**Kick-off: unmanned boat for water monitoring and patrol**

A supplier of water monitoring equipment wants an unmanned boat for reservoirs, harbours and slow rivers. It will sell the boat under its own name, with its own instruments aboard. Its technicians must be able to fit an instrument, calibrate the water probe and change a damaged drive without breaking a bonded joint. Plan for 150 boats a year.

What it has to do:

- Fit in an estate car and be carried by two people: at most 1,250 x 620 mm, and 26 kg without payload.
- Carry a 14 kg instrument on four M6 fixings on a 140 mm circle, with a flange of up to 160 mm. It may stand dry or hang in the water. The 45 mm water probe works beside it.
- Run for 3.5 hours at 1.5 m/s. Full power may draw 1,700 W. The supply is 29.6 V nominal, to suit the buyer's 10 A chargers, and charging is done with the boat closed.
- Float in 250 mm of water, turn on the spot, hold a heading at standstill, and put up with weed and gravel ramps.
- Be sealed to IP67, for sun and for fresh or brackish water, and take shocks of 3 g. If it floods, it must stay afloat with its payload.
- Show the operator what lies ahead and to both sides, sense obstacles ahead, report the depth, address people on the bank, and be seen from all sides. Anyone beside it must be able to stop the drives.

The cost aim is 4,500 euros a boat without the water probe, with no more than 80,000 euros of tooling in all.

We are a plastics and light-metal shop. Nobody here laminates, and final assembly has two people.

## Design

I start with the weights. The parts come to 23.2 kg, but I size the boat for 25, because leads and glue always add up. With the payload that is 39 kg. On two side handles each hand takes 39 × 9.81 / 2 = 191 N, 3% more than the 185 entered in the model below. The empty boat hung from one end handle pulls 25 × 9.81 = 245 N, where the model has 230; both figures must be raised. At 3 g the payload loads its mounting with 14 × 3 × 9.81 = 412 N.

For the run I estimate 200 W at 1.5 m/s, still to be measured. That takes 700 Wh in 3.5 hours. One 29.6 V, 17.5 Ah pack holds 518 Wh, so there are two, with 1,036 Wh.

**One hull with a hole in it**

A catamaran is the obvious carrier for an instrument in the water. At the size limit, two floats 150 mm wide give about 0.3 m² of waterplane and sink some 130 mm, which is acceptable. But it needs four shells, two hatches and a bridge, and it splits the wiring. Two fitters and the cost aim speak for one hull with a well through it.

That hull has a centre keel and two side sponsons. Keel and ducts displace about 5 litres in the lowest 66 mm. Above that the waterplane is roughly 0.4 m², so (39 − 5) / 0.4 adds 85 mm, and it draws about 150 mm.

An injection mould for a shell over a metre long would use up the tooling money. Rotational moulding means polyethylene, which doesn't bond, and I want to glue bulkheads in. So hull and deck are vacuum formed from ASA sheet of about 4 mm, with a mean wall of 3, and routed. ASA also stands the sun. The hull is drawn over a raised tool, which keeps the keel thick and leaves the flange thinnest, at about 2 mm. Forming asks for sloping walls and round edges: the deck's transom leans 7°, and its edges at bow and stern have R6. The shells meet in a 14 mm bonded flange at z 182, under an edge trim that serves as fender.

The payload flange and the probe set the well. With the flange centre 30 mm ahead of the well's centre and the probe in its 54 mm adapter 86 behind, they span from −110 to +113 mm, so the bore is 230. The cap is 6 mm ABS. As a simple plate it sees 412 / 4π = 33 N·mm per mm of width, or 6 × 33 / 6² = 5.5 MPa. Even three times that at a hole is 16 MPa, which ABS bears. Studs stand out both ways, so an instrument mounts above or below. A hose bleeds the well's air through the transom. The probe hangs by its collar under a hand nut, lifts out through the hatch, and ends 11 mm above the keel line, clear of a ramp.

The packs lie low on both sides of the well, on trays between two bulkheads. Foam fills the bow, the stern corners and the pack ends: 19 litres. I estimate that the other parts displace 15 more. Swamped, that carries 34 kg.

**Drives that come off from outside**

One drive with a rudder pushes the boat ahead whenever it turns it, so there are two, 396 mm apart, steering by their difference. Open 120 mm propellers below the sponsons would be more efficient, but they would reach about 220 mm below the waterline before any guard, in 250 mm of water. I use 62 mm propellers in 76 mm ducts, sunk about 20 mm into pockets of the hull, behind a stainless grille. An open outlet would let in fingers, and weed in reverse, so each nozzle has a grille milled in one piece with it: five bars of 1.5 mm, 7.75 apart. A fingertip gets some 20 mm through such a gap, and nothing that turns is nearer than 23. The bars cover 15% of the mouth; the loss of thrust must be measured.

Each motor drives directly. At 280 rpm/V it would reach 8,300 rpm unloaded, and I rate it at 7,500. There 0.86 N·m × 785 rad/s gives 675 W at the shaft. Survey speed needs some 100 W of supply per side. With a pitch of 60 mm, 1.5 m/s takes at least 157 rad/s, so that is at most 100 / 157 = 0.64 N·m of the 0.86. What the propeller absorbs at full speed must come from a tank test. Two motors at about 27 A take 1,600 W and leave 100 W for the rest.

At the 1.5 N·m peak, the 3 mm drive pin carries 1.5 / 0.008 = 188 N on each shear face, 27 MPa. The forward 6800 bearing takes the thrust, which I estimate at 150 N peak. With an axial factor of 1.6 and a rating of about 1.4 kN, (1,400 / 240)³ million turns is 440 hours at peak without a pause, and far more at survey power. The propellers are sintered PA12, since two hands at 150 a year don't pay for moulds. I estimate 7 MPa at the blade roots at rated torque and 12 at peak, where about 11 is safe for good. The peak is for short bursts, and the material breaks at 45.

The ducts are worth a mould: one shape serves both sides, 300 a year, in PP-GF30. The three carry handles and the horn bell are moulded too. Motor tube, nose, tail and nozzle are turned 6061, anodised. A keyed plug on top of each motor mates by itself as the thruster goes on, and four M5 screws from below hold it.

Air inside a sealed hull won't cool the speed controllers. They sit on the 5 mm rib of an aluminium T bar whose flange lies in the water. For 80 W, 80 × 0.053 / (200 × 0.005 × 0.13) = 33 K along the rib at most.

**What stands on deck**

The hatch opening is 352 x 192 mm, because the 180 mm power tray must pass through it. Six knobs pull the lid down on the deck and squeeze a 4.5 mm cord to 3. The lid is milled from plate, so it needs no tool.

The horn tilts by hand through 20° and is held by friction. Its roughly 0.6 kg at up to 50 mm needs 0.3 N·m, and 0.9 at 3 g. A clamp force of 1 kN on two faces, at 5 mm and a friction of 0.2, gives 2 N·m; what is left of it once the plastic has crept is to be tested. The camera turns on two gimbal motors of 0.03 and 0.01 N·m. The panning parts weigh about 60 g, and even 10 mm out of balance, with the boat on its side, is 0.006 N·m. The tilting parts are lighter still. A slip ring lets it pan without winding up its leads. Two positioning aerials 863 mm apart give the heading at standstill. Radar, echo sounder, lamps, aerials and controller are bought.

Signal leads run forward in slotted hangers under the hatch rim, and the lid's leads have a loop. Each pack has its own 50 A fuse and a plug facing the hatchway. With both plugs out, all wiring is dead.

**Building it and opening it again**

Bulkheads, battery trays and foam blocks are screwed and glued into one frame on the bench, so the trays set the spacing. The hull gets its keel fittings, cooling bar, thruster mounts, well and frame, then electronics and packs. The deck is fitted out separately and bonded on over four pins. Thrusters, hatch and rod aerials come last. For repair, once any instrument above the well's cap is out, the power tray slides forward and out through the hatch with its leads off and two screws undone.

**Against the brief**

- Size: met, 1,134 x 550 mm over handles and fender, of 1,250 x 620 allowed.
- Mass and carrying: 23.2 kg by the sum of the parts, 25 allowed for with leads and glue; to be weighed. That leaves 1 kg below the limit. The extra foam takes 0.3 of it, so ribs, bow handle and beacon may add 0.7 kg. The handles' hold in the thin shell is to be tested.
- Payload and probe: both fit together, with 4 mm between flange and probe nut. The cap bears a vertical shock of 3 g by calculation; sideways shocks with a tall instrument, and the whole boat, are to be tested.
- Service without breaking a bond: met for instrument, probe and drives.
- Run time: to be tested; the packs allow 296 W on average.
- Power and supply: 1,700 W at 29.6 V by calculation, to be tested. At peak torque the drives alone would draw up to 88 A, or 2,600 W, so the controller caps both together at 1,600 W, which slows a burst. With 100 W for the rest, that makes 1,700 W.
- Charging closed: met, by a socket on the transom, rated 15 A for the chargers' 10.
- Water depth, turning and heading: to be tested; about 150 mm draught estimated.
- Weed and gravel: grilles at inlets and outlets, keel shoes and a skid are there, but ashore the boat rests on its ducts too; to be tested.
- IP67, sun and brackish water: IP67 is missed, as the broad 3 mm panels will give under a metre of water. They need ribs, whose height, spacing and added weight have to be worked out for that load of 10 kPa. Seals, sun and brackish water are to be tested.
- Afloat when flooded: missed for some payloads. By estimate there are 34 − 25 = 9 kg to spare, so a 14 kg payload must displace at least 5 litres itself. To carry any payload of 14 kg, the boat must get 9 litres more foam, which adds 9 × 0.965 = 8.7 kg of lift and leaves 9 + 8.7 − 14 = 3.7 kg for errors in my estimates. Its place has to be worked out together with the trim: the bow has room, but already holds 11 of the 19 litres, and more there would let the stern hang. Then it is to be tested.
- View ahead and to the sides, obstacle sensing, depth and loudspeaker: provided; how far each reaches is to be tested. The horn blocks the camera's view astern.
- Seen from all sides: missed from straight ahead in waves, otherwise to be tested. From straight ahead the horn hides nearly all of the beacon, so a second light sits low on the bow, out of the camera's sight. Its head, 214 to 232 mm up, shows between the bumper's top at 195 and the bow handle's grip at 238. That is only some 70 mm above the water, so waves will hide it at times. The beacon must therefore rise above the horn; by how much has to be worked out.
- Stop: met at the stern, where a transom button opens the contactor. From beside the bow it is about 1.1 m away, so a trial must show that people get to it from there, or a second button must go into the coil circuit. The radios stay on.
- Cost and tooling: not costed; both sums must be worked out against the 4,500 and 80,000 euros before release. Formed shells, few moulds, printed small parts and laser-cut frames serve it.

A slipping grip drops the boat, and I allow 105 x 35 mm for a gloved hand. The gap under the carry handles is therefore about 111 mm wide and 40 high; one of 70 x 24 would pinch the glove. The bow handle still does: it leaves at most 19 mm between grip and skin, and 16 at the light. Its grip must stand some 20 mm farther out, which makes the boat about 1,154 mm long.

Some weak spots stay open. The hardened 420 shafts need rinsing after brackish water. Either they get a steel that resists it and is hard enough for the seals, or the buyer agrees to the rinsing, which I have yet to ask. The horn's cap isn't sealed, so it relies on its drain hole and a waterproof driver, whose maker must confirm IP67.

Not yet in the model below:

- Ribs, extra foam, a beacon that clears the horn, a bow handle with room for a glove and the higher handle loads. These hold up its release.

design.py (build123d, millimetres) builds the pieces and their assembly, and ends with product, the parts list, where each made piece names the folder of its shop programs. Its other words: bodies: what moves as one, the first standing still; joins: how the copies of a body hold; joints: a tree, each at 0 in the pose drawn; holds_by: the pair that keeps a setting, or hand, or load; cables: drawn only; order: each copy with the way it comes from, and how far; show: about six seconds of the product at work; yearly: how many are made in a year; spec: the ratings, loads, sizes and flows of such a product; drives: what moves each axis; tools: tool points with their payload; balances: it walks, flies, swims or balances. Part 1 of 4:

FILE: design.py
"""Unmanned water monitoring and patrol boat. The bow points to -x, port is -y, the thrusters stand on z = 0."""

import math
from bisect import bisect
from functools import cache

from build123d import *


SIDES = (-1, 1)  # port, starboard
GLUE, PRESS, JOURNAL_FIT, BONDED_FIT = 0.2, 0.016, 0.004, 0.024
INSERT_HOLE, INSERT_MELT = {3: 4, 4: 5.6, 5: 6.4, 6: 8}, 0.2  # heat-set inserts: the knurl, 0.7 over the hole, is drawn 0.2 over
GASKET, GASKET_SET = 1, 0.8  # small gaskets of solid EPDM, 40 Shore A: as cut, as squeezed
SPONGE, SPONGE_SET, STOP_WASHER = 1.5, 1, (4.1, 8)  # large ones of closed-cell EPDM, drawn down on stops
SHEET, BEND_R = 2, 2
CLEAR = {2: 2.4, 3: 3.4, 4: 4.5, 5: 5.5, 6: 6.6, 8: 8.5, 12: 12.5, 16: 16.5, 22: 22.5}
PITCH = {2: 0.4, 3: 0.5, 4: 0.7, 5: 0.8, 6: 1, 8: 1.25, 12: 1.5, 14: 1, 16: 1.5, 22: 1.5, 26: 1.5, 40: 1, 56: 2}
CLINCH = {3: (4.2, 6.3, 1.5), 4: (5.4, 7.9, 2), 6: (8.7, 11, 4)}  # shank, body, height

# Both are drawn at their mean wall. The hull's bottom is 3 to 4 and its flange about 2, the deck's flange 4: together the 6 that the fender grips
WALL, JOINT_Z, FLANGE, EDGE_R, ROOT_R = 3, 182, 14, 6, 6
HALF_BEAM, BEAM_X, SIDE_R = 259, 590, 1220
BOW_X, BOW_R, TRANSOM_X = 234, 222, 1070
KNUCKLE_Z, KNUCKLE_IN, BAND_Z, CHEEK = 211, 1.5, 165, (243, 262)
DECK_RAKE, HULL_RAKE = 7, -3
DECK_BOW = [(165, 340), (220.5, KNUCKLE_Z), (223, 160)]  # radius, height
HULL_BOW = [(223, 205), (221.2, BAND_Z), (186, 0)]
STATIONS = [*range(0, 200, 15), 215, *range(240, 480, 30), *range(480, 1081, 40)]
DECK_LINES = [  # x, then half-breadth and height of cheek, shoulder, foot and top of the step, crown
    (0, (92, 241), (72, 263), (61, 265), (52, 271), (0, 273)),
    (84, (129, 250), (104, 280), (93, 283), (84, 290), (0, 293)),
    (200, (173, 256), (145, 297), (122, 299), (110, 307), (0, 311)),
    (330, (208, 260), (177, 310), (148, 313), (132, 321), (0, 325)),
    (480, (229, 262), (192, 316), (166, 320), (148, 328), (0, 329)),
    (640, (242, 262), (199, 315), (174, 318), (149, 326), (0, 327)),
    (800, CHEEK, (207, 305), (174, 308), (140, 319), (0, 320)),
    (940, (243.6, 260), (213, 289), (170, 292), (135, 304), (0, 306)),
    (1085, (248.4, 243), (209, 264), (168, 269), (133, 280), (0, 282))]
DECK_BLENDS = (3, 10, 4, 4, 4, 40)
HULL_LINES = [  # x, then chine, sponson keel, tunnel crest, edge of the keel flat
    (0, (96, 150), (78, 146), (48, 160), (10, 158)),
    (74, (137, 118), (119, 110), (70, 118), (12, 92)),
    (150, (168, 107), (146, 79), (86, 98), (15, 54)),
    (250, (204, 99), (170, 56), (100, 80), (22, 29)),
    (370, (233, 87), (176, 49), (105, 69), (32, 20)),
    (500, (246, 72), (173, 50), (105, 66), (32, 20)),
    (640, (250, 62), (166, 53), (105, 66), (32, 20)),
    (800, (250, 58), (146, 55), (105, 66), (32, 20)),
    (1085, (249, 55), (146, 54), (105, 66), (32, 20))]
HULL_BLENDS = (3, 10, 7, 18, 7)
KEEL_Z = HULL_LINES[-1][4][1]
SHOE_X, SHOE_T, SHOE_W = range(84, 373, 18), 2, 20
SKID_ROWS, SKID_EDGE = [(290, 1.5), (320, 3.5), (350, 4.7), (380, 5), (410, 5), (440, 5), (470, 5)], 1.5  # x, depth under the keel
STEM_GUARD, KNUCKLE_RELIEF = (12, 40, 139, 160), (147, 1.2)  # nose x, half width, bottom, top; top, depth
FENDER_T, FENDER_ROOT = 2, 6
DOWEL, DOWEL_OUT, DOWEL_PLAY = (3, 6), 9.5, 1  # pins under the fender keep the deck in place on its wet glue
BUMPER_D, BUMPER_OUT, BUMPER_END = 26, 9, 192

# Handles and their scoops
SCOOP_AT, SCOOP_LEAN, SCOOP_YAW = (625, 199.5, 293), 21, 2
SCOOP_FLOOR, SCOOP_FLOOR_R, SCOOP_DRAIN, SCOOP_BLEND = (586, 220, 265), 2750, 10, 6
LINER_T = 1
LINER_EDGE = [(-293, -8), (-277, 6), (-254, 18), (-150, 25), (-20, 25), (148, 15), (308, -5), (228, -23), (129, -36), (-12, -43), (-168, -33), (-230, -24)]
HANDLE_BOLTS = [(-83, 0), (83, 0)]
FOOT, FOOT_X, FOOT_TOES, TOE = (38, 31, 10), 77, (-11, 11), (5, 7)
GRIP_D, STRAP_D = 20, 11.5
GRIP_ARC, STRAP_END = [(-82, 0, 35.5), (0, 0, 49), (82, 0, 35.5)], 95  # room for a gloved hand
BOW_HANDLE_Z, BOW_FOOT_YAW = 235, 18
BOW_GRIP_ARC, BOW_STRAP_END = [(11, -57, 11), (-2, 0, 13), (11, 57, 11)], (31, 77, 3)
STERN_HANDLE_Z, HANDLE_PLATE = 245, (184, 26)

# Deck fittings
FORE_RECESS, FORE_RECESS_R, FORE_RECESS_SLOPE = [(-115, 40), (72, 118)], (34, 8), 22
AFT_RECESS, AFT_RECESS_R, AFT_RECESS_SLOPE, AFT_RECESS_Z = [(928, 58), (1060, 116)], (12, 8), 35, 293
GNSS_AT, GNSS_D, GNSS_COVER_D, GNSS_FLANGE, GNSS_H, GNSS_BOLT_R, GNSS_HOLE = [(126, 0, 311), (989, 0, 294.5)], 89, 64, 4, 26, 36, 16
ROD_AT, ROD_L, ROD_D, ROD_PAD_D = [(980, -195, 291), (871, 0, 318), (980, 195, 291)], 303, 19, 37
N_THREAD, N_FLANGE, N_FLANGE_T, N_HOLES, N_HOLE, SOCKET_L = 15.9, 25.4, 2.5, 18.2, 13, 14  # N-type flange socket, 5/8-24 UNEF
LAMP_X, LAMP_Z, BEZEL, LAMP_LENS, LAMP_BOLTS, LEAD_HOLE = 948, 234, (86, 39, 7), (31, 14.5), [(-37, 0), (37, 0)], 6
LAMP_STOPS, BEZEL_STEP = [(34.5 * a, 8 * b) for a in SIDES for b in SIDES], (1.5, 3.5)  # step: width, height
NOTCH_AT, NOTCH_LEAN, NOTCH_SLOPE = (48, 257), 5, 30
BOW_LIGHT_Z, BOW_LIGHT_L, BOW_ROUND = 222, 16, 0.24  # the corners of its nut bear on the round of the bow
RADAR, RADAR_UP, RADAR_BOLTS = (72, 24, 7), 15, [(-16, 0), (16, 0)]
RADAR_CORNER, VISOR_R = 9, 4
HOOD, HOOD_W = [(41, 285.2), (42, 291.5), (53, 291.5), (54, 290.5), (68, 292.5), (68, 278), (51, 278), (51, 285.2)], 76
TRANSOM_FITTINGS, FITTING_Z, STOP_L = (-190, -130, 140, 200), 232, 28  # charge socket, stop switch, main switch, vent
ISOLATOR, ISOLATOR_NECK, ISOLATOR_STUDS = (44, 32), (22, 10), (-9, 9)

# Hatch, horn and beacon
HATCH, SEAT_SLOPE = Location((625, 0, 330), (0, 1.5, 0)), 23
LID, LID_CORNER, LID_LOBE_R, LID_SKIN, LID_STEP, LID_CROWN_W = (400, 250, 14), 28, 13, 5, 1.5, 188
HATCH_OPENING, LID_POCKET, SEAL_PATH = (352, 192, 38), (360, 200, 42), (376, 216, 50)
SEAL_CORD, SEAL_GROOVE = 4.5, (4.4, 3)
HATCH_BED = 1  # elastic polyurethane glue, on which the deck expands over the hatch frame
FRAME_SHIM = (7, 13)  # one lies in that glue at each knob, sets its thickness and takes the knob's pull
KNOBS = [(x, s * y) for s in SIDES for x, y in ((-173, 105), (0, 126), (173, 105))]
KNOB_D, KNOB_H, KNOB_STUD = 35, 13, 25
POST_X, POST_D, POST_FOOT, POST_H, POST_STUD, POST_STEP, POST_FLAT, POST_WAY = -55, 25, (55, 4), 27, 18, 10, 6, (3.8, 3.6)
HORN_PIVOT, HORN_TILT, HORN_AXIS, HORN_WALL, LUG_R, JAW_T = (-4.5, 0, 19), 10, 49, 3, 6.5, 3.5
HORN_ROWS = [(114, 128, 80, 108), (82, 103, 69, 92), (45, 85, 60, 82), (HORN_WALL, 76, 54, 77)]  # ahead of the pivot, width, height at side and middle
HORN_WAY, HORN_NECK_D, HORN_CAP_D, HORN_CAP_X, DRIVER, DRIVER_BOLT_R = -9, 68, 76, (14, 60), (54, 40), 20
HORN_RIM_R, REFLECTOR_D, REFLECTOR_Z, THROAT_L, LUG_CORES = 0.8, 46, 32, 90, [(-42, -0.2), (-41.2, 6.2), (-35.9, -1.8)]
HORN_DRAIN_D, HORN_DRAIN_AT = 4, (-38, 10, 5.5)  # under the bell, beside the lug; lets rain and spray out
HORN_CAP_DRAIN_X, HORN_KEY = 54, (3, 4)  # the cap drains at its lowest corner, and a key keeps that hole down; key: width, length
BEACON_X, BEACON_FLANGE, BEACON_BASE, BEACON_LENS, BEACON_WALL = 118, (128, 4), (90, 24), (85, 90), 3
BEACON_LENS_Z, BEACON_FLOOR, BEACON_BOARD_Z, BEACON_BOARD_D, BEACON_BOLT_R, BOARD_BOLT_R, BEACON_WAY, BEACON_BORE = 18, 15, 23, 76, 30, 16, 12, 18
FOOT_RING, POST_RING, BEACON_RING, GNSS_RING, FACE_GROOVE = 12, 30, 76, 80, (3, 1.5)  # bores of 2 mm O-rings; their groove
BOARD_T, BOARD_HOLE, PLUG_H, VOLTS = 1.6, 3.2, 6, 29.6

# Dome camera
CAMERA = Location((339, 0, 317), (0, -3, 0))
CAMERA_D, CAMERA_BASE_H, CAMERA_FLOOR, COLLAR_H, COLLAR_RIM, COLLAR_TOP_D, CAMERA_BOLT_R, CAMERA_WAY = 124, 8, 3, 16, 4, 100, 50.5, 32
DOME_D, DOME_WALL, DOME_Z, DOME_LIP, DOME_CORD, DOME_GLAND = 77, 2, 40, (85, 2), 2.5, (1.9, 3.2)
PAN_MOTOR, TILT_MOTOR = (35, 7.5, 11), (23, 6, 6)  # diameter, height of each half, radius of the screws
YOKE_T, YOKE_Y, MODULE, MODULE_BOLTS = 3, 26, 19, [(-4.5, 0), (4.5, 0)]
COLLAR_Z, COLLAR_TAP = CAMERA_BASE_H + 2 * SPONGE_SET, 12
PAN_Z = SPONGE_SET + CAMERA_FLOOR
YOKE_Z = PAN_Z + 2 * PAN_MOTOR[1]

# Thrusters, measured aft from the front of the motor tube
THRUSTER_AT = (910, 198, 38)
POCKET_ROOF, POCKET_HALF, POCKET_FLANK, POCKET_R, RAMP_X, RAMP = 40, 29, 72, 6, -48, 20.5
DUCT_R, THROAT_R, SPIGOT_R, CHEEK_Y, CHEEK_TOP = 38, 32, 35, 39, 16
DUCT_NOSE, DUCT_BROW, DUCT_LIP, SKID_X, DUCT_END, SPIGOT_L, NOZZLE_L, NOZZLE_MOUTH = -102, -28, 6, 26, 125, 12, 50, 30
DUCT_BORE, PYLON, PYLON_CORES, RING_X = [(35.4, DUCT_BROW), (34.2, 102), (THROAT_R, 119)], (5, 6), range(32, 81, 16), (70, 92)
FIN = [(13, -38), (36, -20), (58, -9), (80, -2)]
NOZZLE_SCREW_X, NOZZLE_SCREWS, DIMPLE = 7, (-90, 0, 90), 0.6
FOOT_BOLT_X, FOOT_BOLT_Y, FOOT_BOSS, FOOT_SEAT, DRIVER_WAY, FOOT_PAD = (-38, 117.5), 16.5, 14, 35, 9, (120, 16, 37)
FOOT_BOLTS = [(x, s * FOOT_BOLT_Y) for x in FOOT_BOLT_X for s in SIDES]
MOUNT_X, MOUNT_H, MOUNT_W, MOUNT_DRILL = (-46, 4, 108, 127), (20, 5, 16), 48, 10  # socket block, web, after block
MOTOR_R, MOTOR_L, PILOT_R, CAP_THREAD, CAP_SPIGOT = 22, 100, 20.5, 40, 13
NOSE_L, NOSE_TIP, NOSE_FLAT, NOSE_SPIGOT, NOSE_BOLTS, NOSE_SEAT, TAIL_L, TAIL_LAND = 18, 18, 20, 8, [(0, -14), (0, 14)], (8, -27), 17, 6
STEM_X, STEM_BORE, STEM_THREAD, STEM_STUD, STEM_GLAND, STEM_FACE = -11, 9, 14, 11, (15.2, 2.6), 18
STEM_GRIP, STEM_NECK, STEM_PLUG, STEM_RINGS, CORD_GLAND = (20, 18, 26, 33), 13, 16, (9, 14), (1.2, 2.1)  # grip: diameter, flats, bottom, top
STEM_TOP, MOTOR_PLUG, PLUG_SEAT, PLUG_KEY, CONTACT = 60, (12, 16), (12.05, 3), 5, (3.5, 8, 3)  # contact: diameter, length, radius of the three
MOTOR_SOCKET, SOCKET_FLANGE, SOCKET_BOLTS, SOCKET_LEADS = (18, 20), (42, 3), [(0, -16), (0, 16)], (4, 15)  # leads: pitch, height
LAND_R, THRUST_SEAT, SHOULDER, SHOULDER_HEAD, SHOULDER_THREAD, THRUST_TAP = 22.75, 21, (5, 12), (8, 4), 6, 9
STATOR, ROTOR_D, WEB, SPANNER_HOLES = (38, 22, 27, 83), 21, (16, 24), [(0, -8.3), (0, 8.3)]
CORE_D, LEAD_WAY, LEAD_WAY_R, LEAD_ANGLES = 3.6, 4.5, 14, (-24, 0, 24)  # three cores of 4 mm2 need a circle of 7.8
BEARING, LIP_SEAL, END_PLAY = (10, 19, 5), (10, 16, 4), 0.3
SHAFT_D, TRACK_D, PROP_BORE, SHAFT_END, THRUST_WASHER, SHAFT_WASHER_T, PIN, PIN_X = 12, 9.98, 8, 152, (14, 1.2), 2, (3, 16), 122
PROP_X, PROP_HUB, PROP_R, PROP_PITCH, BLADES = 120, (11, 22), 31, 60, 3
BLADE_ROWS, BLADE_ROOT_R = [(5, 16, 7), (15, 24, 4.8), (24, 29, 2.9), (32, 26, 1.8)], 2  # radius, chord, thickness
GUARD_FOOT, GUARD_SLOPE, GUARD_L, GUARD_T, GUARD_SIDE, GUARD_SIDE_L, GUARD_TAPER = 4, 25, 122, 1.5, 12, 106, 7
GUARD_BOLTS, GUARD_BOLT_Z, GUARD_SLOTS = (-96, -22), 7.5, (6, 11, 8)  # slots: count, pitch, width
NOZZLE_GRILLE = (5, 9.25, 1.5, 4)  # bars: count, pitch, width, depth
PROP_SEAT = (PROP_X - THRUST_WASHER[1], PROP_X + PROP_HUB[1] + END_PLAY)  # thrust shoulder; the step that takes the pull of the nut

# Inside the hull
BULKHEAD_X, BULKHEAD_T, BULKHEAD_TOP, LIMBER_D = (428, 780, 1014), (6, 6, 4), 176, 24  # the after one has no inserts, and foam on both faces
BULKHEAD_GAP, BULKHEAD_FOOT, BULKHEAD_FOOT_Y = 1.5, 24, 60  # the glue line takes up the scatter of the formed wall
BULKHEAD_SLOT, BULKHEAD_EYE = ((168, 143), (132, 36)), ((118, 98), 32)  # lightening holes: place, size
# The after blocks end below the lamps and the transom's fittings, so that an arm reaches these from the hatch.
FOAM_TOP, WING_FOAM, WING_AT, WING_HOLE = 144, (BULKHEAD_X[2] - BULKHEAD_X[1] - BULKHEAD_T[1], 145, 75), (176, 123), 50
STERN_FOAM, STERN_FOAM_AT, FOAM_DENSITY = (40, 140, 98), (172, 100), 35
WELL_X, WELL_BORE, WELL_WALL, WELL_SEAT, WELL_SEAT_R, WELL_TOP, WELL_COLLAR_D = 625, 230, 3, 75, 135, 140, 252
WELL_HOLE, PORT_AT, BLEED_AT = WELL_BORE + 2 * WELL_WALL + GLUE, (50, 75), (50, -75)
PAYLOAD_X, PAYLOAD_PCD, PAYLOAD_STUD, PAYLOAD_WASHER = -30, 140, 56, (6.4, 19, 2)  # a flange of 160 clears sonde, ports and tube, above the cap and below
HOSE, HOSE_BEND, HOSE_FITTING, HOSE_GRIP, HOSE_OUTLET = (8, 5), 25, 26, 14, (-108, 212)
COOLER_X, COOLER_BAR, COOLER_RIB, COOLER_ROOT, COOLER_EDGE, COOLER_SLOT, ESC_Z = 880, (180, 50, 80, 5), 130, 6, 3, (150, 8), 53  # T bar: length, width, height, wall
COOLER_BOLTS = [(a * 76, s * 14) for a in SIDES for s in SIDES]
WELL_FLANGE, WELL_CAP_T, WELL_BOLT_R, WELL_BOLTS = (272, 6), 6, 127, 12
SONDE_X, SONDE_D, ADAPTER_D, ADAPTER_H, SONDE_THREAD, SONDE_NUT_D, SONDE_COLLAR = 86, 45, 54, 24, 56, 64, (52, 4)
SONDE_TOP, SOUNDER_X, SOUNDER_HEAD, SOUNDER_L, PROBE_X, LEAK_PROBE, DRAIN_X = 32, 451, (42, 3), 36, 988, (30, 16, 10), 1036
BATTERY, BATTERY_Y, BATTERY_TRAY_Z = (210, 88, 88), 187, 92
PACK_SOCKET_AT, PACK_THREAD, PACK_RING, PACK_PLUG, PACK_LEADS = (86, 70), (26, 10), (32, 14), (24, 34, 18), (7, 0, -7)  # leads: plus, minus, data
PACK_POLES, PACK_PIN = [(-5, 0), (5, 0)], (4, 7)
BATTERY_X, STRAP_X, STRAP = (BULKHEAD_X[0] + BULKHEAD_T[0] + BULKHEAD_X[1]) / 2, (-55, 55), (25, 1.5)
TRAY_LIP, TRAY_END, TRAY_BOLT_Z = 17, 22, 16
BATTERY_TRAY, BATTERY_TRAY_BOLTS = (BULKHEAD_X[1] - BULKHEAD_X[0] - BULKHEAD_T[0], 93), (-25, 25)
CHOCK, CHOCK_Z = ((BATTERY_TRAY[0] - BATTERY[0]) / 2 - 1, BATTERY[1], 95), BATTERY_TRAY_Z + TRAY_END + 2
POWER_TRAY, POWER_Z, POWER_BOLTS, POWER_SLIDE = (260, 180), 170, (-75, 75), 22
CONTROL_TRAY, CONTROL_BOLTS = (190, 280), (-100, 0, 100)
CONTROL_Z = BULKHEAD_TOP + 6
CONTROL_LEG = CONTROL_Z - FOAM_TOP
# Bought units: size, holes in the ears, terminals on top
CONTROLLER = ((130, 150, 48), [(x, y) for x in (-73, 73) for y in (-60, 60)], [(x, y) for x in (-45, -15, 15, 45) for y in (-50, -17, 17, 50)])
AMPLIFIER = ((90, 56, 28), [(-53, 0), (53, 0)], [(-28, 0), (0, 0), (28, 0)])
ESC = ((90, 44, 24), [(-53, 0), (53, 0)], [(x, 0) for x in range(-35, 36, 14)])
CONTACTOR = ((40, 40, 46), [(0, -28), (0, 28)], [(-10, 8), (10, 8), (0, -11)])
FUSE = ((26, 52, 22), [(0, -34), (0, 34)], [(0, -17), (0, 0), (0, 17)])
BUS_BAR = ((18, 90, 16), [(0, -53), (0, 53)], [(0, y) for y in (-36, -18, 0, 18, 36)])
DIODE = ((44, 20, 14), [(-30, 0), (30, 0)], [(-12, 0), (12, 0)])
EAR_T, TERMINAL = 2, (11, 8)
CONTROLLER_AT, AMPLIFIER_AT, CONTROL_SLOT_Y, DIODE_AT = (-4, 45), (-4, -92), -47, (60, -73)
FUSES_AT, CONTACTOR_AT, BUS_BAR_AT, POWER_BOARD_AT = [(-90, 44), (-40, 44), (-90, -44)], (-32, -45), (4, 0), (60, 0)  # charge, main and drive fuses
POWER_BOARD, POWER_BOARD_BOLTS, STANDOFF_H = (80, 120), [(x, y) for x in (-35, 35) for y in (-55, 55)], 8
PLUGS = {"supply": (-31, 38), "coil": (-31, -38), "stop": (-31, -22), "leak": (-31, -4), "controller": (31, 13.5), "amplifier": (31, 39),
         "beacon": (31, -10), "starboard lamp": (31, -26), "port lamp": (31, -42)}
HANGER, HANGER_X, HANGER_Y, HANGER_HOLE = (14, 31, 50), 80, 111, 6.6
LANES = [(y, z) for z in (-24, -33, -42) for y in (-9, 0, 9)]

UP = (Align.CENTER, Align.CENTER, Align.MIN)
CUT = Mode.SUBTRACT
HERE = [(0, 0)]
FLIP = Rot(180, 0, 0)


# ---------------------------------------------------------------- places

def tan(degrees):
    return math.tan(math.radians(degrees))


def circle_of(radius, count, start=0):
    return [(radius * math.cos(a), radius * math.sin(a)) for a in (math.radians(start + 360 * k / count) for k in range(count))]


def at(places, points=HERE, z=0):
    """The points, at height z, of each of the places."""
    return [p * Pos(x, y, z) for p in (places if isinstance(places, list) else [places]) for x, y in points]


def point(place, x=0, y=0, z=0):
    return (place * Pos(x, y, z)).position


def facing(origin, heading, lean):
    """A place on a wall: z points out of it, toward heading and raised by lean; y points up the wall."""
    return Pos(*origin) * Rot(0, 0, heading + 90) * Rot(90 - lean, 0, 0)


def on_transom(y, z):
    return facing((TRANSOM_X - (z - JOINT_Z) * tan(DECK_RAKE), y, z), 0, DECK_RAKE)


SIDE_LEAN = math.degrees(math.atan2(HALF_BEAM - KNUCKLE_IN - CHEEK[0], CHEEK[1] - KNUCKLE_Z))
BOW_LEAN = math.degrees(math.atan2(DECK_BOW[1][0] - DECK_BOW[0][0], DECK_BOW[0][1] - KNUCKLE_Z))
SCOOPS = [facing((SCOOP_AT[0], s * SCOOP_AT[1], SCOOP_AT[2]), s * (90 + SCOOP_YAW), SCOOP_LEAN) for s in SIDES]
HANDLE_SEATS = [*SCOOPS, on_transom(0, STERN_HANDLE_Z)]
HANDLE_BEDS = [*at(SCOOPS, z=LINER_T + GLUE / 2), HANDLE_SEATS[2]]
HANDLES = at(HANDLE_BEDS, z=GASKET_SET)
BOW_FEET = [Pos(BOW_X, 0, 0) * Rot(0, 0, -s * BOW_FOOT_YAW) * facing((-DECK_BOW[1][0] + (BOW_HANDLE_Z - KNUCKLE_Z) * tan(BOW_LEAN), 0, 0), 180, BOW_LEAN) for s in SIDES]
BOW_HANDLE = Pos(0, 0, BOW_HANDLE_Z)
BOW_SEATS = [BOW_HANDLE * p for p in BOW_FEET]
BOW_LIGHT = facing((BOW_X - DECK_BOW[1][0] + (BOW_LIGHT_Z - KNUCKLE_Z) * tan(BOW_LEAN), 0, BOW_LIGHT_Z), 180, BOW_LEAN)
LAMPS = [facing((LAMP_X, s * (HALF_BEAM - KNUCKLE_IN - (LAMP_Z - KNUCKLE_Z) * tan(SIDE_LEAN)), LAMP_Z), s * 90, SIDE_LEAN) for s in SIDES]
RADAR_SEAT = facing((NOTCH_AT[0], 0, NOTCH_AT[1]), 180, NOTCH_LEAN) * Pos(0, RADAR_UP, 0)
CHARGE_SOCKET, STOP_SWITCH, MAIN_SWITCH, VENT = (on_transom(y, FITTING_Z) for y in TRANSOM_FITTINGS)
SWITCH_STUDS = [Pos(0, y, -WALL - ISOLATOR[1] + 10) * Rot(0, -90, 0) for y in ISOLATOR_STUDS]
DOWELS = at(Location(), [(BOW_X - BOW_R - DOWEL_OUT, 0), (TRANSOM_X + DOWEL_OUT, 0), *((WELL_X, s * (HALF_BEAM + DOWEL_OUT)) for s in SIDES)], JOINT_Z)
GNSS, GNSS_BOLTS = [Pos(*p) for p in GNSS_AT], circle_of(GNSS_BOLT_R, 4, 45)
RODS, N_BOLTS = [Pos(*p) for p in ROD_AT], [(a * N_HOLES / 2, b * N_HOLES / 2) for a in SIDES for b in SIDES]
HATCH_FRAME = HATCH * Pos(0, 0, -WALL - HATCH_BED - SHEET)
POST, BEACON = at(HATCH, [(POST_X, 0), (BEACON_X, 0)], LID[2])
PIVOT = POST * Pos(*HORN_PIVOT) * Rot(0, HORN_TILT, 0)
JAW_SEAT = Pos(*HORN_PIVOT) * Rot(90, 0, 0) * Pos(0, 0, POST_FLAT + JAW_T)
HORN = PIVOT * Pos(0, 0, HORN_AXIS) * Rot(0, -90, 0)  # z out of the mouth, x up
DRIVER_BOLTS, HORN_LEAD = circle_of(DRIVER_BOLT_R, 3, 60), Pos(-HORN_NECK_D / 2, 0, HORN_WAY) * Rot(0, -90, 0)
HORN_DRAIN = Pos(*HORN_DRAIN_AT) * Rot(0, -90, 0)
BEACON_BOLTS, BEACON_BOARD_BOLTS = circle_of(BEACON_BOLT_R, 3, 60), circle_of(BOARD_BOLT_R, 3)
CAMERA_BOLTS = circle_of(CAMERA_BOLT_R, 4, 45)
PAN_BOLTS, TILT_BOLTS = circle_of(PAN_MOTOR[2], 4, 45), circle_of(TILT_MOTOR[2], 2)
HEAD = CAMERA * Pos(0, 0, DOME_Z)
PAN = CAMERA * Pos(0, 0, PAN_Z)
TILT = HEAD * Pos(0, YOKE_Y, 0) * Rot(90, 0, 0)
DUCTS = [Pos(THRUSTER_AT[0], s * THRUSTER_AT[1], THRUSTER_AT[2]) for s in SIDES]
ALONG = Rot(0, 90, 0)  # z aft, x down
MOTORS = [p * ALONG for p in DUCTS]
GUARD = Pos(GUARD_FOOT, 0, -DUCT_R) * Rot(0, GUARD_SLOPE, 0)
GUARD_HOLES = [Pos(x, s * CHEEK_Y, GUARD_BOLT_Z) * Rot(-90 * s, 0, 0) for s in SIDES for x in GUARD_BOLTS]
NOZZLE_HOLES = [Rot(0, 0, a) * Pos(SPIGOT_R, 0, DUCT_END + NOZZLE_SCREW_X) * ALONG for a in NOZZLE_SCREWS]
BEARING_X = (WEB[1] - BEARING[2], MOTOR_L - CAP_SPIGOT)
LEAD_WAYS = [circle_of(LEAD_WAY_R, 1, a)[0] for a in LEAD_ANGLES]
STEM_CORES = circle_of(2.3, 3, -120)
MOUNTS, STEMS = at(DUCTS, z=POCKET_ROOF + WALL), at(DUCTS, [(STEM_X, 0)])
MOTOR_PLUGS, MOTOR_SOCKETS, CONTACTS = at(STEMS, z=STEM_TOP - PLUG_SEAT[1]), at(MOUNTS, [(STEM_X, 0)], MOUNT_H[0]), circle_of(CONTACT[2], 3)
THRUST_X, THRUST_HEAD_Z = sum(WEB) / 2, THRUST_SEAT + SHOULDER[1]
THRUST_PORT = Pos(-THRUST_SEAT, 0, THRUST_X) * Rot(0, -90, 0)
WELL, WELL_HOLES, PAYLOAD_BOLTS = Pos(WELL_X, 0, WELL_TOP), circle_of(WELL_BOLT_R, WELL_BOLTS, 15), [(PAYLOAD_X + x, y) for x, y in circle_of(PAYLOAD_PCD / 2, 4, 45)]
CABLE_PORT = WELL * Pos(*PORT_AT, SPONGE_SET + WELL_CAP_T)
BLEED_IN, BLEED_OUT = WELL * Pos(*BLEED_AT, SPONGE_SET) * FLIP, on_transom(*HOSE_OUTLET)
ADAPTER = WELL * Pos(SONDE_X, 0, SPONGE_SET + WELL_CAP_T)
SONDE = ADAPTER * Pos(0, 0, ADAPTER_H)
SOUNDER, COOLER = Pos(SOUNDER_X, 0, KEEL_Z) * FLIP, Pos(COOLER_X, 0, KEEL_Z)
ESC_SEATS = [Pos(0, s * COOLER_BAR[3] / 2, ESC_Z) * Rot(-90 * s, 0, 0) for s in SIDES]
ESC_ON = [COOLER * p for p in ESC_SEATS]
BATTERY_TRAYS = [Pos(BULKHEAD_X[1] - BATTERY_TRAY[0] / 2, s * BATTERY_Y, BATTERY_TRAY_Z) for s in SIDES]
BATTERIES = [Pos(BATTERY_X, s * BATTERY_Y, BATTERY_TRAY_Z + SHEET) * Rot(0, 0, 90 + 90 * s) for s in SIDES]  # their sockets face the hatchway
PACK_SOCKET = facing((PACK_SOCKET_AT[0], BATTERY[1] / 2, PACK_SOCKET_AT[1]), 90, 0)
PACK_PLUGS = [p * PACK_SOCKET for p in BATTERIES]
WINGS = [Pos(BULKHEAD_X[2] - WING_FOAM[0] / 2, s * WING_AT[0], WING_AT[1] + WING_FOAM[2] / 2) * Rot(90 - 90 * s, 0, 0) for s in SIDES]
POWER = Pos(BULKHEAD_X[1] - SHEET + POWER_TRAY[0] / 2, 0, POWER_Z)
CONTROL = Pos(BULKHEAD_X[0] + BULKHEAD_T[0] + SHEET - CONTROL_TRAY[0] / 2, 0, CONTROL_Z)
CONTROLLER_ON, AMPLIFIER_ON = at(CONTROL, [CONTROLLER_AT, AMPLIFIER_AT])
*FUSES_ON, CONTACTOR_ON, BUS_BAR_ON, DIODE_ON = at(POWER, [*FUSES_AT, CONTACTOR_AT, BUS_BAR_AT, DIODE_AT])
POWER_BOARD_ON = POWER * Pos(*POWER_BOARD_AT, STANDOFF_H - SHEET)
CONTROL_EARS = [(x + u, y + v) for (x, y), unit in ((CONTROLLER_AT, CONTROLLER), (AMPLIFIER_AT, AMPLIFIER)) for u, v in unit[1]]
POWER_EARS = [(x + u, y + v) for (x, y), unit in (*((p, FUSE) for p in FUSES_AT), (CONTACTOR_AT, CONTACTOR), (BUS_BAR_AT, BUS_BAR), (DIODE_AT, DIODE)) for u, v in unit[1]]
HANGERS = at(HATCH_FRAME, [(a * HANGER_X, s * HANGER_Y) for s in SIDES for a in SIDES])
BATTERY_BOLTS = [(s * BATTERY_Y + y, BATTERY_TRAY_Z + TRAY_BOLT_Z) for s in SIDES for y in BATTERY_TRAY_BOLTS]
BULKHEAD_BOLTS = [  # bulkhead, its aft (1) or fore (-1) face, holes
    (0, 1, BATTERY_BOLTS + [(y, CONTROL_Z - TRAY_BOLT_Z) for y in CONTROL_BOLTS]), (1, -1, BATTERY_BOLTS + [(y, POWER_Z - TRAY_BOLT_Z) for y in POWER_BOLTS])]
TRAY_FIXINGS = [(k, Pos(BULKHEAD_X[k] + BULKHEAD_T[k] * (way > 0), y, z) * Rot(0, 90 * way, 0)) for k, way, holes in BULKHEAD_BOLTS for y, z in holes]


# ---------------------------------------------------------------- features

def rounds(places, d, z0, z1, mode=Mode.ADD):
    with Locations(*places), Locations((0, 0, z0)):
        Cylinder(d / 2, z1 - z0, align=UP, mode=mode)


def bores(places, d, z0, z1):
    rounds(places, d, z0, z1, CUT)


def turned(*profile, mode=Mode.ADD, place=Location()):
    """Revolves corners (radius, z) about z; a third number chamfers that corner."""
    points = []
    for before, (r, z, *edge), after in zip(profile[-1:] + profile[:-1], profile, profile[1:] + profile[:1]):
        corner = Vector(r, z)
        points += [corner + (Vector(*p[:2]) - corner).normalized() * edge[0] for p in (before, after)] if edge else [corner]
    with BuildSketch(Plane(place * Plane.XZ.location)) as half:
        Polygon(*points, align=None)
    revolve(half.sketch, Axis.Z.located(place), mode=mode)


def prism(plane, points, start, end, mode=Mode.ADD):
    with BuildSketch(plane.offset(start)) as outline:
        Polygon(*points, align=None)
    extrude(outline.sketch, end - start, dir=plane.z_dir, mode=mode)


def both_sides(half):
    return [*half, *((-y, z) for y, z in half[::-1])]


def tapered(plane, length, first, last, mode=Mode.ADD):
    """A drafted rib between two sections."""
    ends = []
    for points, place in ((first, plane), (last, plane.offset(length))):
        with BuildSketch(place) as end:
            Polygon(*points, align=None)
        ends.append(end.sketch)
    loft(ends, ruled=True, mode=mode)


def rib(half, z0, z1):
    return both_sides([(half, z0), (half, z1)])


def blind_holes(places, d, depth):
    """Drilled holes with the cone of the drill's point."""
    for place in places:
        turned((0, 1), (d / 2, 1), (d / 2, -depth), (0, -depth - d / 2 * tan(31)), place=place, mode=CUT)


def rim_at(part, z):
    """The outermost round edge at that height."""
    return part.edges().filter_by(GeomType.CIRCLE).filter_by(lambda e: abs(e.arc_center.Z - z) < 0.01 and abs((e @ 0.3).Z - z) < 0.01).sort_by(SortBy.RADIUS)[-1]


def lip(heading, reach, middle, length, height, t=SHEET, r=BEND_R):
    """A flange bent up from a sheet on z = 0: its outer face lies reach from the origin, toward heading."""
    with BuildPart() as leg:
        with BuildSketch(Plane.XZ):
            with Locations((reach - t - r, t + r)):
                Circle(r + t)
                Circle(r, mode=CUT)
                Rectangle(r + t, r + t, align=(Align.MIN, Align.MAX), mode=Mode.INTERSECT)
            with Locations((reach - t, t + r)):
                Rectangle(t, height - t - r, align=Align.MIN)
        extrude(amount=length / 2, both=True)
        fillet(leg.edges().filter_by(Axis.X).group_by(Axis.Z)[-1], 3)
    add(Rot(0, 0, heading) * Pos(0, middle, 0) * leg.part)


# ---------------------------------------------------------------- the lines of hull and deck

def half_beam(x):
    return HALF_BEAM - SIDE_R + math.sqrt(SIDE_R ** 2 - min(x - BEAM_X, 0) ** 2)


def faired(table, x):
    """Where each line of the table passes the station x, on a smooth curve through its rows."""
    xs = [row[0] for row in table]
    k = min(bisect(xs, x) - 1, len(xs) - 2)
    h = xs[k + 1] - xs[k]
    t, out = (x - xs[k]) / h, []
    for line in list(zip(*table))[1:]:
        p = [Vector(a, *b) for a, b in zip(xs, line)]
        steps = [b - a for a, b in zip(p, p[1:])]
        pairs = list(zip(steps[:1] + steps, steps + steps[-1:]))[k:k + 2]
        m0, m1 = (Vector(*((u / a.X * b.X + v / b.X * a.X) / (a.X + b.X) if u and v else 0 for u, v in zip(a, b))) * h for a, b in pairs)
        out.append(p[k] * ((1 + 2 * t) * (1 - t) ** 2) + m0 * (t * (1 - t) ** 2) + p[k + 1] * (t * t * (3 - 2 * t)) + m1 * (t * t * (t - 1)))
    return out


def blended(half, blends):
    """A whole frame from its starboard half, with the start and end of the blend beside each corner."""
    corners = half + [Vector(p.X, -p.Y, p.Z) for p in half[::-1] if p.Y > 0]
    blends = blends + blends[len(corners) - len(blends) - 3::-1]
    inner = [q for a, v, b, s in zip(corners, corners[1:], corners[2:], blends) for q in (v + (a - v).normalized() * s, v, v + (b - v).normalized() * s)]
    return [corners[0], *inner, corners[-1]]


@cache
def deck_frame(x):
    return blended([Vector(x, half_beam(x) + 0.5, JOINT_Z - 10), Vector(x, half_beam(x) - KNUCKLE_IN, KNUCKLE_Z), *faired(DECK_LINES, x)], DECK_BLENDS)


@cache
def hull_frame(x):
    return blended([Vector(x, half_beam(x) + 0.5, JOINT_Z + 10), Vector(x, half_beam(x) - 0.8, BAND_Z), *faired(HULL_LINES, x)], HULL_BLENDS)[::-1]


def frame_points(frame, x, inset):
    """The frame at x, moved in by inset square to the skin."""
    here, out = frame(x), []
    for k, (p, q) in enumerate(zip(here, frame(x + 0.1))):
        run = (q - p) / 0.1
        a, b = (run.cross(here[j] - here[j - 1]).normalized() for j in (max(k, 1), min(k + 1, len(here) - 1)))
        shift = (a + b) * (inset / (1 + a.dot(b)))
        moved = p + shift - run * shift.X
        out.append(Vector(x, moved.Y, moved.Z))
    return out


def station(frame, x, inset):
    p = frame_points(frame, x, inset)
    skin = [e for k in range(0, len(p) - 2, 3) for e in (Edge.make_line(p[k], p[k + 1]), Edge.make_bezier(*p[k + 1:k + 4]))]
    return Wire([*skin, Edge.make_line(p[-2], p[-1]), Edge.make_line(p[-1], p[0])])


def bow_cone(profile, inset=0):
    with BuildPart() as cone:
        with BuildSketch(Plane.XZ):
            Polygon(*profile[::-1], (-inset, profile[0][1]), (-inset, profile[-1][1]), align=None)
            if inset:
                offset(amount=-inset, kind=Kind.INTERSECTION)
        revolve(axis=Axis.Z)
    return Pos(BOW_X, 0, 0) * cone.part


def rim_of(faces):
    """The edges round those faces, but for the one past the joint."""
    edges = [e for f in faces for e in f.edges()]
    return [e for e in edges if sum(e.is_same(k) for k in edges) == 1 and not (e.length > 200 and abs(e.center().Z - JOINT_Z) < 12)]


def skin(frame, bow, rake, inset, way):
    """The loft through the frames, ended by the round bow and the raked transom."""
    with BuildPart() as ends:
        add(bow_cone(bow, inset))
        with Locations((130, 0, -30)):
            Box(1000, 700, 420, align=(Align.MIN, Align.CENTER, Align.MIN))
        split(bisect_by=Plane(facing((TRANSOM_X, 0, JOINT_Z), 0, rake)).offset(-inset), keep=Keep.BOTTOM)
    with BuildPart() as body:
        add(Solid.make_loft([station(frame, x, inset) for x in STATIONS]))
        add(ends.part, mode=Mode.INTERSECT)
        fillet(rim_of(body.faces().filter_by(GeomType.PLANE).sort_by(Axis.X)[-1:]), convex(EDGE_R, inset))
        if way > 0:
            fillet(rim_of(body.faces().filter_by(GeomType.CONE)), convex(EDGE_R, inset))
        split(bisect_by=Plane((0, 0, JOINT_Z + way * (0.5 - inset)), z_dir=(0, 0, way)))
    return body.part


@cache
def plan(out):
    """The outline of the boat at the joint, so far outside the skin."""
    side, bow, centre = SIDE_R + out, BOW_R + out, Vector(BEAM_X - BOW_X, HALF_BEAM - SIDE_R)
    turn = math.degrees(math.acos((bow ** 2 + centre.length ** 2 - side ** 2) / (2 * bow * centre.length)))
    x, y, _ = Vector(BOW_X, 0) + centre.normalized().rotate(Axis.Z, -turn) * bow
    beam, aft = HALF_BEAM + out, TRANSOM_X + out
    with BuildSketch() as outline:
        with BuildLine():
            ThreePointArc((x, y), (BOW_X - bow, 0), (x, -y))
            RadiusArc((x, -y), (BEAM_X, -beam), -side)
            Polyline((BEAM_X, -beam), (aft, -beam), (aft, beam), (BEAM_X, beam))
            RadiusArc((BEAM_X, beam), (x, y), -side)
        make_face()
        fillet(outline.vertices().filter_by(lambda v: abs(v.X - BEAM_X) > 1), EDGE_R + out)
    return outline.face()


def slab(face, z0, z1, mode=Mode.ADD):
    extrude(Pos(0, 0, z0) * face, z1 - z0, dir=(0, 0, 1), mode=mode)


def round_pad(place, d, depth, slope, inset, edge=0):
    """A flat seat on flanks of that slope."""
    r = d / 2 - inset * tan(slope / 2)
    with BuildPart() as pad:
        turned((0, -inset), (r, -inset), (r + depth / tan(slope), -inset - depth), (0, -inset - depth))
        if edge:
            fillet(rim_at(pad, -inset), convex(edge, inset))
    return place * pad.part


def convex(radius, inset):
    """The radius of an outside edge on the inner skin, where the sheet gathers a little."""
    return radius - 0.8 * inset


def blend(shape, radius, mode=Mode.ADD):
    add(shape, mode=mode)
    if radius:
        fillet(edges(Select.NEW), radius)


def sloped(place, half, radii, rise, slope, inset, edge=0):
    """A four-cornered seat (rise < 0) or recess (rise > 0) with round corners and sloping flanks."""
    with BuildSketch() as outline:
        Polygon(*((x, -y) for x, y in half), *half[::-1], align=None)
        for (x, _), r in zip(half, radii):
            fillet(outline.vertices().filter_by(lambda v: abs(v.X - x) < 0.01), r)
    grow = math.copysign(inset * tan(slope / 2), rise)
    rims = [place * Pos(0, 0, z - inset) * (outline.wire().offset_2d(out) if out else outline.wire()) for z, out in ((0, grow), (rise, grow + abs(rise) / tan(slope)))]
    body = Solid.make_loft(rims, ruled=True)
    return body.fillet(edge + inset, body.faces().sort_by(Axis.Z)[0].edges()) if edge else body


@cache
def scoop(inset):
    """The hollow for the starboard handle: a flat back wall over a curved floor that drains outward."""
    with BuildPart() as hollow:
        with BuildSketch(Plane(Pos(*SCOOP_FLOOR) * Rot(90 - SCOOP_DRAIN, 0, 0))):
            with Locations((0, SCOOP_FLOOR_R)):
                Circle(SCOOP_FLOOR_R + inset)
            with Locations((30, 0)):
                Rectangle(760, 200, mode=Mode.INTERSECT)
        extrude(amount=100, both=True)
        wall = Plane(SCOOPS[1]).offset(-inset)
        split(bisect_by=wall)
        fillet(hollow.faces().sort_by(Axis(wall.origin, wall.z_dir))[0].edges().sort_by(Axis.Z)[0], SCOOP_BLEND + inset)
    return hollow.part


@cache
def deck_skin(inset):
    return skin(deck_frame, DECK_BOW, DECK_RAKE, inset, 1)


@cache
def bow_notch(inset):
    """The upright face for the radar."""
    x, z = NOTCH_AT
    with BuildPart() as notch:
        with BuildSketch(Plane.XZ) as side:
            Polygon((x, z), (x + 45 * tan(NOTCH_LEAN), z + 45), (0, z + 45), (0, z - x * tan(NOTCH_SLOPE)), align=None)
            fillet(side.vertices().sort_by_distance((x, z))[0], 6)
            if inset:
                offset(amount=inset)
        extrude(amount=90, both=True)
    return notch.part


def hatch_seat(inset):
    """The flat for the lid; toward the camera it falls more steeply."""
    with BuildPart() as seat:
        add(sloped(HATCH, [(s * (LID[0] / 2 + 2), LID[1] / 2 + 2) for s in SIDES], (44, 44), -18, SEAT_SLOPE, inset))
        add(sloped(CAMERA * Pos(0, 0, -0.2), [(0, 200), (CAMERA_D / 2 + 3, 200)], (12, 12), 24, 32, inset, 14), mode=CUT)
    return seat.part


def deck_body(inset):
    """The solid form of the deck, or with inset the room under it."""
    with BuildPart() as body:
        add(deck_skin(inset))
        for hollow in (scoop(inset), scoop(inset).mirror(Plane.XZ), bow_notch(inset)):
            blend(hollow, 0.7 * inset, CUT)
        add(sloped(CAMERA, FORE_RECESS, FORE_RECESS_R, 14, FORE_RECESS_SLOPE, inset), mode=CUT)
        add(round_pad(RODS[1], ROD_PAD_D, 14, 24, inset))
        add(sloped(Pos(0, 0, AFT_RECESS_Z), AFT_RECESS, AFT_RECESS_R, 28, AFT_RECESS_SLOPE, inset, 14), mode=CUT)
        add(hatch_seat(inset))
        add([round_pad(place, 2 * LID_LOBE_R, 12, SEAT_SLOPE + 2, inset) for place in at(HATCH, KNOBS[1::3])])
        blend(round_pad(GNSS[0], GNSS_D + 2, 26, 80, inset, 6), 5 + inset)
        add(round_pad(GNSS[1], GNSS_D, 8, 24, inset))
        for place in RODS[::2]:
            blend(round_pad(place, ROD_PAD_D, 26, 54, inset), 6 + inset)
    return body.part


@cache
def thruster_pocket(inset):
    with BuildPart() as pocket:
        half, roof, x = POCKET_HALF + inset * tan(POCKET_FLANK / 2), POCKET_ROOF + inset, RAMP_X - inset * tan(RAMP / 2)
        prism(Plane.YZ, both_sides([(half + 30 / tan(POCKET_FLANK), roof - 30), (half, roof)]), -150, 180)
        split(bisect_by=Plane(Pos(x, 0, roof) * Rot(0, -RAMP, 0)), keep=Keep.BOTTOM)
        fillet([e for f in pocket.faces() if f.normal_at().Z > 0.9 for e in f.edges() if abs(e.center().Y) > 5], POCKET_R + inset)
    return pocket.part


@cache
def hull_skin(inset):
    return skin(hull_frame, HULL_BOW, HULL_RAKE, inset, -1)


@cache
def hull_body(inset):
    """The solid form of the hull, or with inset the room in it."""
    with BuildPart() as seat:  # for the instrument well
        r = WELL_SEAT_R + inset * tan(40)
        turned((0, inset), (r + WELL_SEAT * tan(10), inset), (r, WELL_SEAT + inset), (0, WELL_SEAT + inset))
        fillet(rim_at(seat, WELL_SEAT + inset), EDGE_R + inset)
    with BuildPart() as body:
        add(hull_skin(inset))
        blend(Pos(WELL_X, 0, 0) * seat.part, convex(9, inset), CUT)
        for place in DUCTS:
            blend(place * thruster_pocket(inset), convex(5.5, inset), CUT)
    return body.part


def flanged(body, way, inset):
    """The solid form with its flange above (1) or below (-1) the joint, rounded at the root."""
    z = JOINT_Z + way * (WALL - inset)
    with BuildPart() as form:
        add(body(inset))
        slab(plan(FLANGE), *sorted((z - way * WALL, z)))
        land = form.faces().filter_by(Plane.XY).filter_by(lambda f: abs(f.vertices()[0].Z - z) < 0.01)[0]
        fillet(land.inner_wires()[0].edges(), convex(ROOT_R, -inset))
    return form.part


def shell_of(body, way):
    """The wall of a body: its outer and its inner skin, which meet at the edge of the flange."""
    outside = [f for f in flanged(body, way, 0).faces() if max(way * (v.Z - JOINT_Z) for v in f.vertices()) > 0.01]
    inside = [f for f in flanged(body, way, WALL).faces() if min(way * (v.Z - JOINT_Z) for v in f.vertices()) > -0.01]
    return Solid(Shell(outside + inside))


def pierce(holes):
    add([p * Pos(0, 0, -WALL - 1) * Solid.make_cylinder(d / 2, WALL + 2) for places, d in holes for p in places], mode=CUT)


def on_bottom(x, y, inset):
    """A place on a panel of the bottom, so far inside its skin; z points into the boat."""
    here, aft = (frame_points(hull_frame, x + step, inset) for step in (0, 1))
    k = bisect([p.Y for p in here], y)
    share = (y - here[k - 1].Y) / (here[k].Y - here[k - 1].Y)
    a, b = (p[k - 1] + (p[k] - p[k - 1]) * share for p in (here, aft))
    return Plane(a, x_dir=b - a, z_dir=(b - a).cross(here[k] - here[k - 1])).location


# The well parts the keel's bilge in two, so each part has a probe and a drain. The sponsons have probes too, and empty into the keel when the boat is heeled.
DRAINS = [on_bottom(SOUNDER_X, -50, 0) * FLIP, Pos(DRAIN_X, 0, KEEL_Z) * FLIP]
PROBES = [on_bottom(x, y, WALL + GLUE) for x, y in ((PROBE_X, 0), (SOUNDER_X, 46), *((SOUNDER_X, s * 198) for s in SIDES))]
HULL_HOLES = [(DOWELS, DOWEL[0] - 0.1), (at(COOLER * FLIP, COOLER_BOLTS), CLEAR[4]), (at(MOUNTS, FOOT_BOLTS), CLEAR[5]), (DRAINS, CLEAR[12]), ([SOUNDER, *at(MOUNTS, [(STEM_X, 0)])], CLEAR[16])]
DECK_HOLES = [
    (at(GNSS, GNSS_BOLTS) + at(RODS, N_BOLTS) + at(LAMPS, LAMP_BOLTS) + at(RADAR_SEAT, RADAR_BOLTS), CLEAR[3]),
    (at(CAMERA, CAMERA_BOLTS), CLEAR[4]), ([*LAMPS, RADAR_SEAT], LEAD_HOLE),
    (at(HATCH, KNOBS) + at(HANDLE_SEATS, HANDLE_BOLTS) + BOW_SEATS, CLEAR[6]),
    ([VENT, BLEED_OUT, BOW_LIGHT], CLEAR[12]), (RODS, N_HOLE), (GNSS, GNSS_HOLE), ([STOP_SWITCH, CHARGE_SOCKET], CLEAR[16]), ([MAIN_SWITCH], CLEAR[22]),
    ([p * FLIP for p in DOWELS], DOWEL[0] + DOWEL_PLAY)]


def deck_openings():
    """Hatchway and the way for the camera's lead, seen from above."""
    with BuildSketch() as openings:
        with Locations((HATCH.position.X, 0)):
            RectangleRounded(*HATCH_OPENING)
        with Locations((CAMERA.position.X, 0)):
            Circle(CAMERA_WAY / 2)
    return openings.sketch

# ---------------------------------------------------------------- shells and what guards them

def make_hull():
    with BuildPart() as hull:
        add(shell_of(hull_body, -1))
        bores([(WELL_X, 0)], WELL_HOLE, WELL_SEAT - 1, WELL_SEAT + WALL + 1)
        with BuildSketch(Plane(COOLER).offset(-1)):
            SlotOverall(*COOLER_SLOT)
        extrude(amount=WALL + 2, mode=CUT)
        pierce(HULL_HOLES)
    return hull.part


def make_deck():
    with BuildPart() as deck:
        add(shell_of(deck_body, 1))
        slab(deck_openings(), 305, 345, CUT)
        pierce(DECK_HOLES)
    return deck.part


def liner_outline(side):
    edge = [(-side * x, y) for x, y in LINER_EDGE + LINER_EDGE[:1]]
    with BuildSketch() as leaf:
        with BuildLine():
            for k in range(0, len(LINER_EDGE), 2):
                ThreePointArc(*edge[k:k + 3])
        make_face()
    return leaf.face()


def liner_bed(side, lift):
    """The scoop of that side, seen from its back wall."""
    hollow = SCOOPS[1].inverse() * scoop(-GLUE / 2 - lift)
    return hollow if side > 0 else hollow.mirror(Plane.YZ)


def scoop_liner(side):
    """Doubles the wall under the handle and takes the scuffs of the hand."""
    with BuildPart() as liner:
        slab(liner_outline(side), -5, 60)
        add(liner_bed(side, 0), mode=Mode.INTERSECT)
        add(liner_bed(side, LINER_T), mode=CUT)
        bores(HANDLE_BOLTS, CLEAR[6], -1, 3)
    return liner.part


def make_port_scoop_liner():
    return scoop_liner(-1)


def make_starboard_scoop_liner():
    return scoop_liner(1)


def keel_shoe(side):
    """The wear strip over the forefoot of a sponson."""
    k, rims = 8 if side < 0 else -9, []
    for x in SHOE_X:
        rows = []
        for inset in (-GLUE, -GLUE - SHOE_T):
            before, a, keel, b, after = frame_points(hull_frame, x, inset)[k - 2:k + 3]
            reach = SHOE_W * math.tanh((x - SHOE_X[0] + 6) / 90)
            rows.append([a + (before - a).normalized() * reach, a, keel, b, b + (after - b).normalized() * reach])
        faces = [e for p in rows for e in (Edge.make_line(*p[:2]), Edge.make_bezier(*p[1:4]), Edge.make_line(*p[3:]))]
        rims.append(Wire([*faces, *(Edge.make_line(rows[0][j], rows[1][j]) for j in (0, -1))]))
    with BuildPart() as shoe:
        add(Solid.make_loft(rims))
    return shoe.part


def make_port_keel_shoe():
    return keel_shoe(-1)


def make_starboard_keel_shoe():
    return keel_shoe(1)


def make_keel_skid():
    """Ashore the boat stands on this and on its thrusters. It fairs in the echo sounder, whose face lies 2 above its sole"""
    rims, keel, pocket = [], slice(13, 19), SOUNDER_HEAD[0] + 1
    for x, depth in SKID_ROWS:
        bed, edge, sole = (frame_points(hull_frame, x, -out)[keel] for out in (GLUE, SKID_EDGE, depth))
        rows = [bed, [edge[0], *sole[1:-1], edge[-1]]]
        faces = [e for p in rows for e in (Edge.make_bezier(*p[:3]), Edge.make_line(*p[2:4]), Edge.make_bezier(*p[3:]))]
        rims.append(Wire([*faces, *(Edge.make_line(bed[j], edge[j]) for j in (0, -1))]))
    with BuildPart() as skid:
        add(Solid.make_loft(rims))
        with BuildSketch(), Locations((SOUNDER_X, 0)):
            Circle(pocket / 2)
            Rectangle(pocket, pocket - 8, align=(Align.MIN, Align.CENTER))
        extrude(amount=KEEL_Z + WALL, mode=CUT)
    return skid.part


def make_stem_guard():
    (x, half, bottom, top), (high, depth) = STEM_GUARD, KNUCKLE_RELIEF
    with BuildPart() as knuckle:  # glue fills this relief, where the formed sheet rounds off the knuckle
        prism(Plane.YZ, rib(half + 1, bottom - 4, high), x, x + 30)
        add(hull_skin(0), mode=Mode.INTERSECT)
    with BuildPart() as guard:
        prism(Plane.XZ, [(x, bottom), (x + 24, bottom - 3), (x + 24, top), (x - 2, top)], -half, half)
        fillet(guard.edges().filter_by(lambda e: e.center().X < x + 15 and e.center().Z < top - 1), 4)
        add([Pos(-GLUE, 0, 0) * hull_skin(0), Pos(-depth, 0, 0) * knuckle.part], mode=CUT)
    return guard.part


def make_fender():
    with BuildPart() as fender:
        slab(plan(FLANGE + FENDER_T), JOINT_Z - WALL - FENDER_T, JOINT_Z + WALL + FENDER_T)
        fillet(fender.edges().filter_by(Axis.Z, reverse=True), 2.5)
        slab(plan(FENDER_ROOT), JOINT_Z - 10, JOINT_Z + 10, CUT)
        slab(plan(FLANGE), JOINT_Z - WALL, JOINT_Z + WALL, CUT)
    return fender.part


@cache
def bumper_bar():
    """The bumper before its slot: a round bar along the bow, flat toward the skin."""
    bow = plan(BUMPER_OUT).split(Plane.YZ.offset(BUMPER_END), keep=Keep.BOTTOM)
    path = Wire(bow.edges().filter_by(GeomType.CIRCLE))
    with BuildPart() as bar:
        with BuildSketch(Plane(path @ 0, x_dir=(0, 0, 1), z_dir=path % 0)):
            Circle(BUMPER_D / 2)
        sweep(path=path)
        slab(plan(1.5), -BUMPER_D, BUMPER_D, CUT)
    return bar.part


def make_bow_bumper():
    with BuildPart() as bumper:
        add(bumper_bar())
        slab(plan(FLANGE + FENDER_T), -WALL - FENDER_T, WALL + FENDER_T, CUT)
    return bumper.part


# ---------------------------------------------------------------- handles

def handle_foot():
    length, width, height = FOOT
    with BuildPart() as foot:
        with Locations((0, 0, -3)):
            Box(length, width, height + 3, align=UP)
        fillet(foot.edges().filter_by(Axis.Z), 4)
        chamfer(foot.edges().group_by(Axis.Z)[-1], 2.5)
    return foot.part


def grip_bar(arc):
    path = Edge.make_three_point_arc(*arc)
    with BuildSketch(Plane(path @ 0, z_dir=path % 0)) as round_bar:
        Circle(GRIP_D / 2)
    sweep(round_bar.sketch, path)


def arch(lift, mode=Mode.ADD):
    """All that lies under the carry handle's centre line, raised by lift."""
    path = Edge.make_three_point_arc(*GRIP_ARC)
    rounds([Pos(path.arc_center) * Rot(90, 0, 0)], 2 * (path.radius + lift), -60, 60, mode)


def finger_gap(mode=Mode.ADD):
    half = FOOT_X - FOOT[0] / 2
    prism(Plane.XZ, both_sides([(half, 0), (half - 3, 50)]), -60, 60, mode)


def handle_cores():
    with BuildPart() as cores:  # the handle is hollowed from below
        with BuildSketch() as slots, Locations(*((s * x, 0) for s in SIDES for x in (9.7, 28.8, 47.9, 66.9))), GridLocations(0, 7, 1, 2):
            RectangleRounded(15.2, 5.6, 1.2)
        extrude(slots.sketch, 56, taper=0.7)
        arch(5.3, Mode.INTERSECT)
        with BuildSketch() as pockets:
            with GridLocations(2 * FOOT_X, 0, 2, 1):
                Rectangle(FOOT[0] - 6, FOOT[1] - 6)
            with Locations(*HANDLE_BOLTS):
                Circle(INSERT_HOLE[6] / 2 + 3.2, mode=CUT)
            Rectangle(2 * FOOT_X + 2, 17, mode=CUT)
        extrude(pockets.sketch, FOOT[2] - 3, taper=1)
        rounds(HANDLE_BOLTS, INSERT_HOLE[6], 0, 8.5)
    return cores.part


def make_carry_handle():
    (length, width, height), end = FOOT, GRIP_ARC[2][0] - 5
    with BuildPart() as foot:
        with BuildSketch() as pier, Locations((FOOT_X - 10, 0)):
            Rectangle(length, GRIP_D + 1.6)
        extrude(pier.sketch, 50, taper=1)
        arch(0, Mode.INTERSECT)
        split(bisect_by=Plane(Pos(end, 0, height) * Rot(0, 88, 0)), keep=Keep.BOTTOM)
        with BuildPart() as sole:
            with BuildSketch() as outline, Locations((FOOT_X - 3, 0)):
                RectangleRounded(length + 6, width, 4)
            extrude(outline.sketch, height, taper=2)
            chamfer(sole.edges().group_by(Axis.Z)[-1], 2)
            with BuildSketch() as toes, Locations(*((FOOT_X + length / 2 - 1, y) for y in FOOT_TOES)):
                SlotCenterToCenter(3, TOE[0])
            extrude(toes.sketch, TOE[1], taper=2)
        with BuildPart() as strap:
            tapered(Plane.XY.offset(height - 3), 37, [(72, -3), (STRAP_END, -3), (STRAP_END, 3), (72, 3)], [(72, -2.6), (end, -2.6), (end, 2.6), (72, 2.6)])
            fillet(strap.edges().filter_by(lambda e: e.length > 40), 2)
        finger_gap(CUT)
    with BuildPart() as handle:
        grip_bar(GRIP_ARC)
        for s in SIDES:
            split(bisect_by=Plane(Pos(s * end, 0, height) * Rot(0, s * 88, 0)), keep=Keep.BOTTOM)
        add([foot.part, foot.part.mirror(Plane.YZ)])
        add(handle_cores().solids(), mode=CUT)
    return handle.part
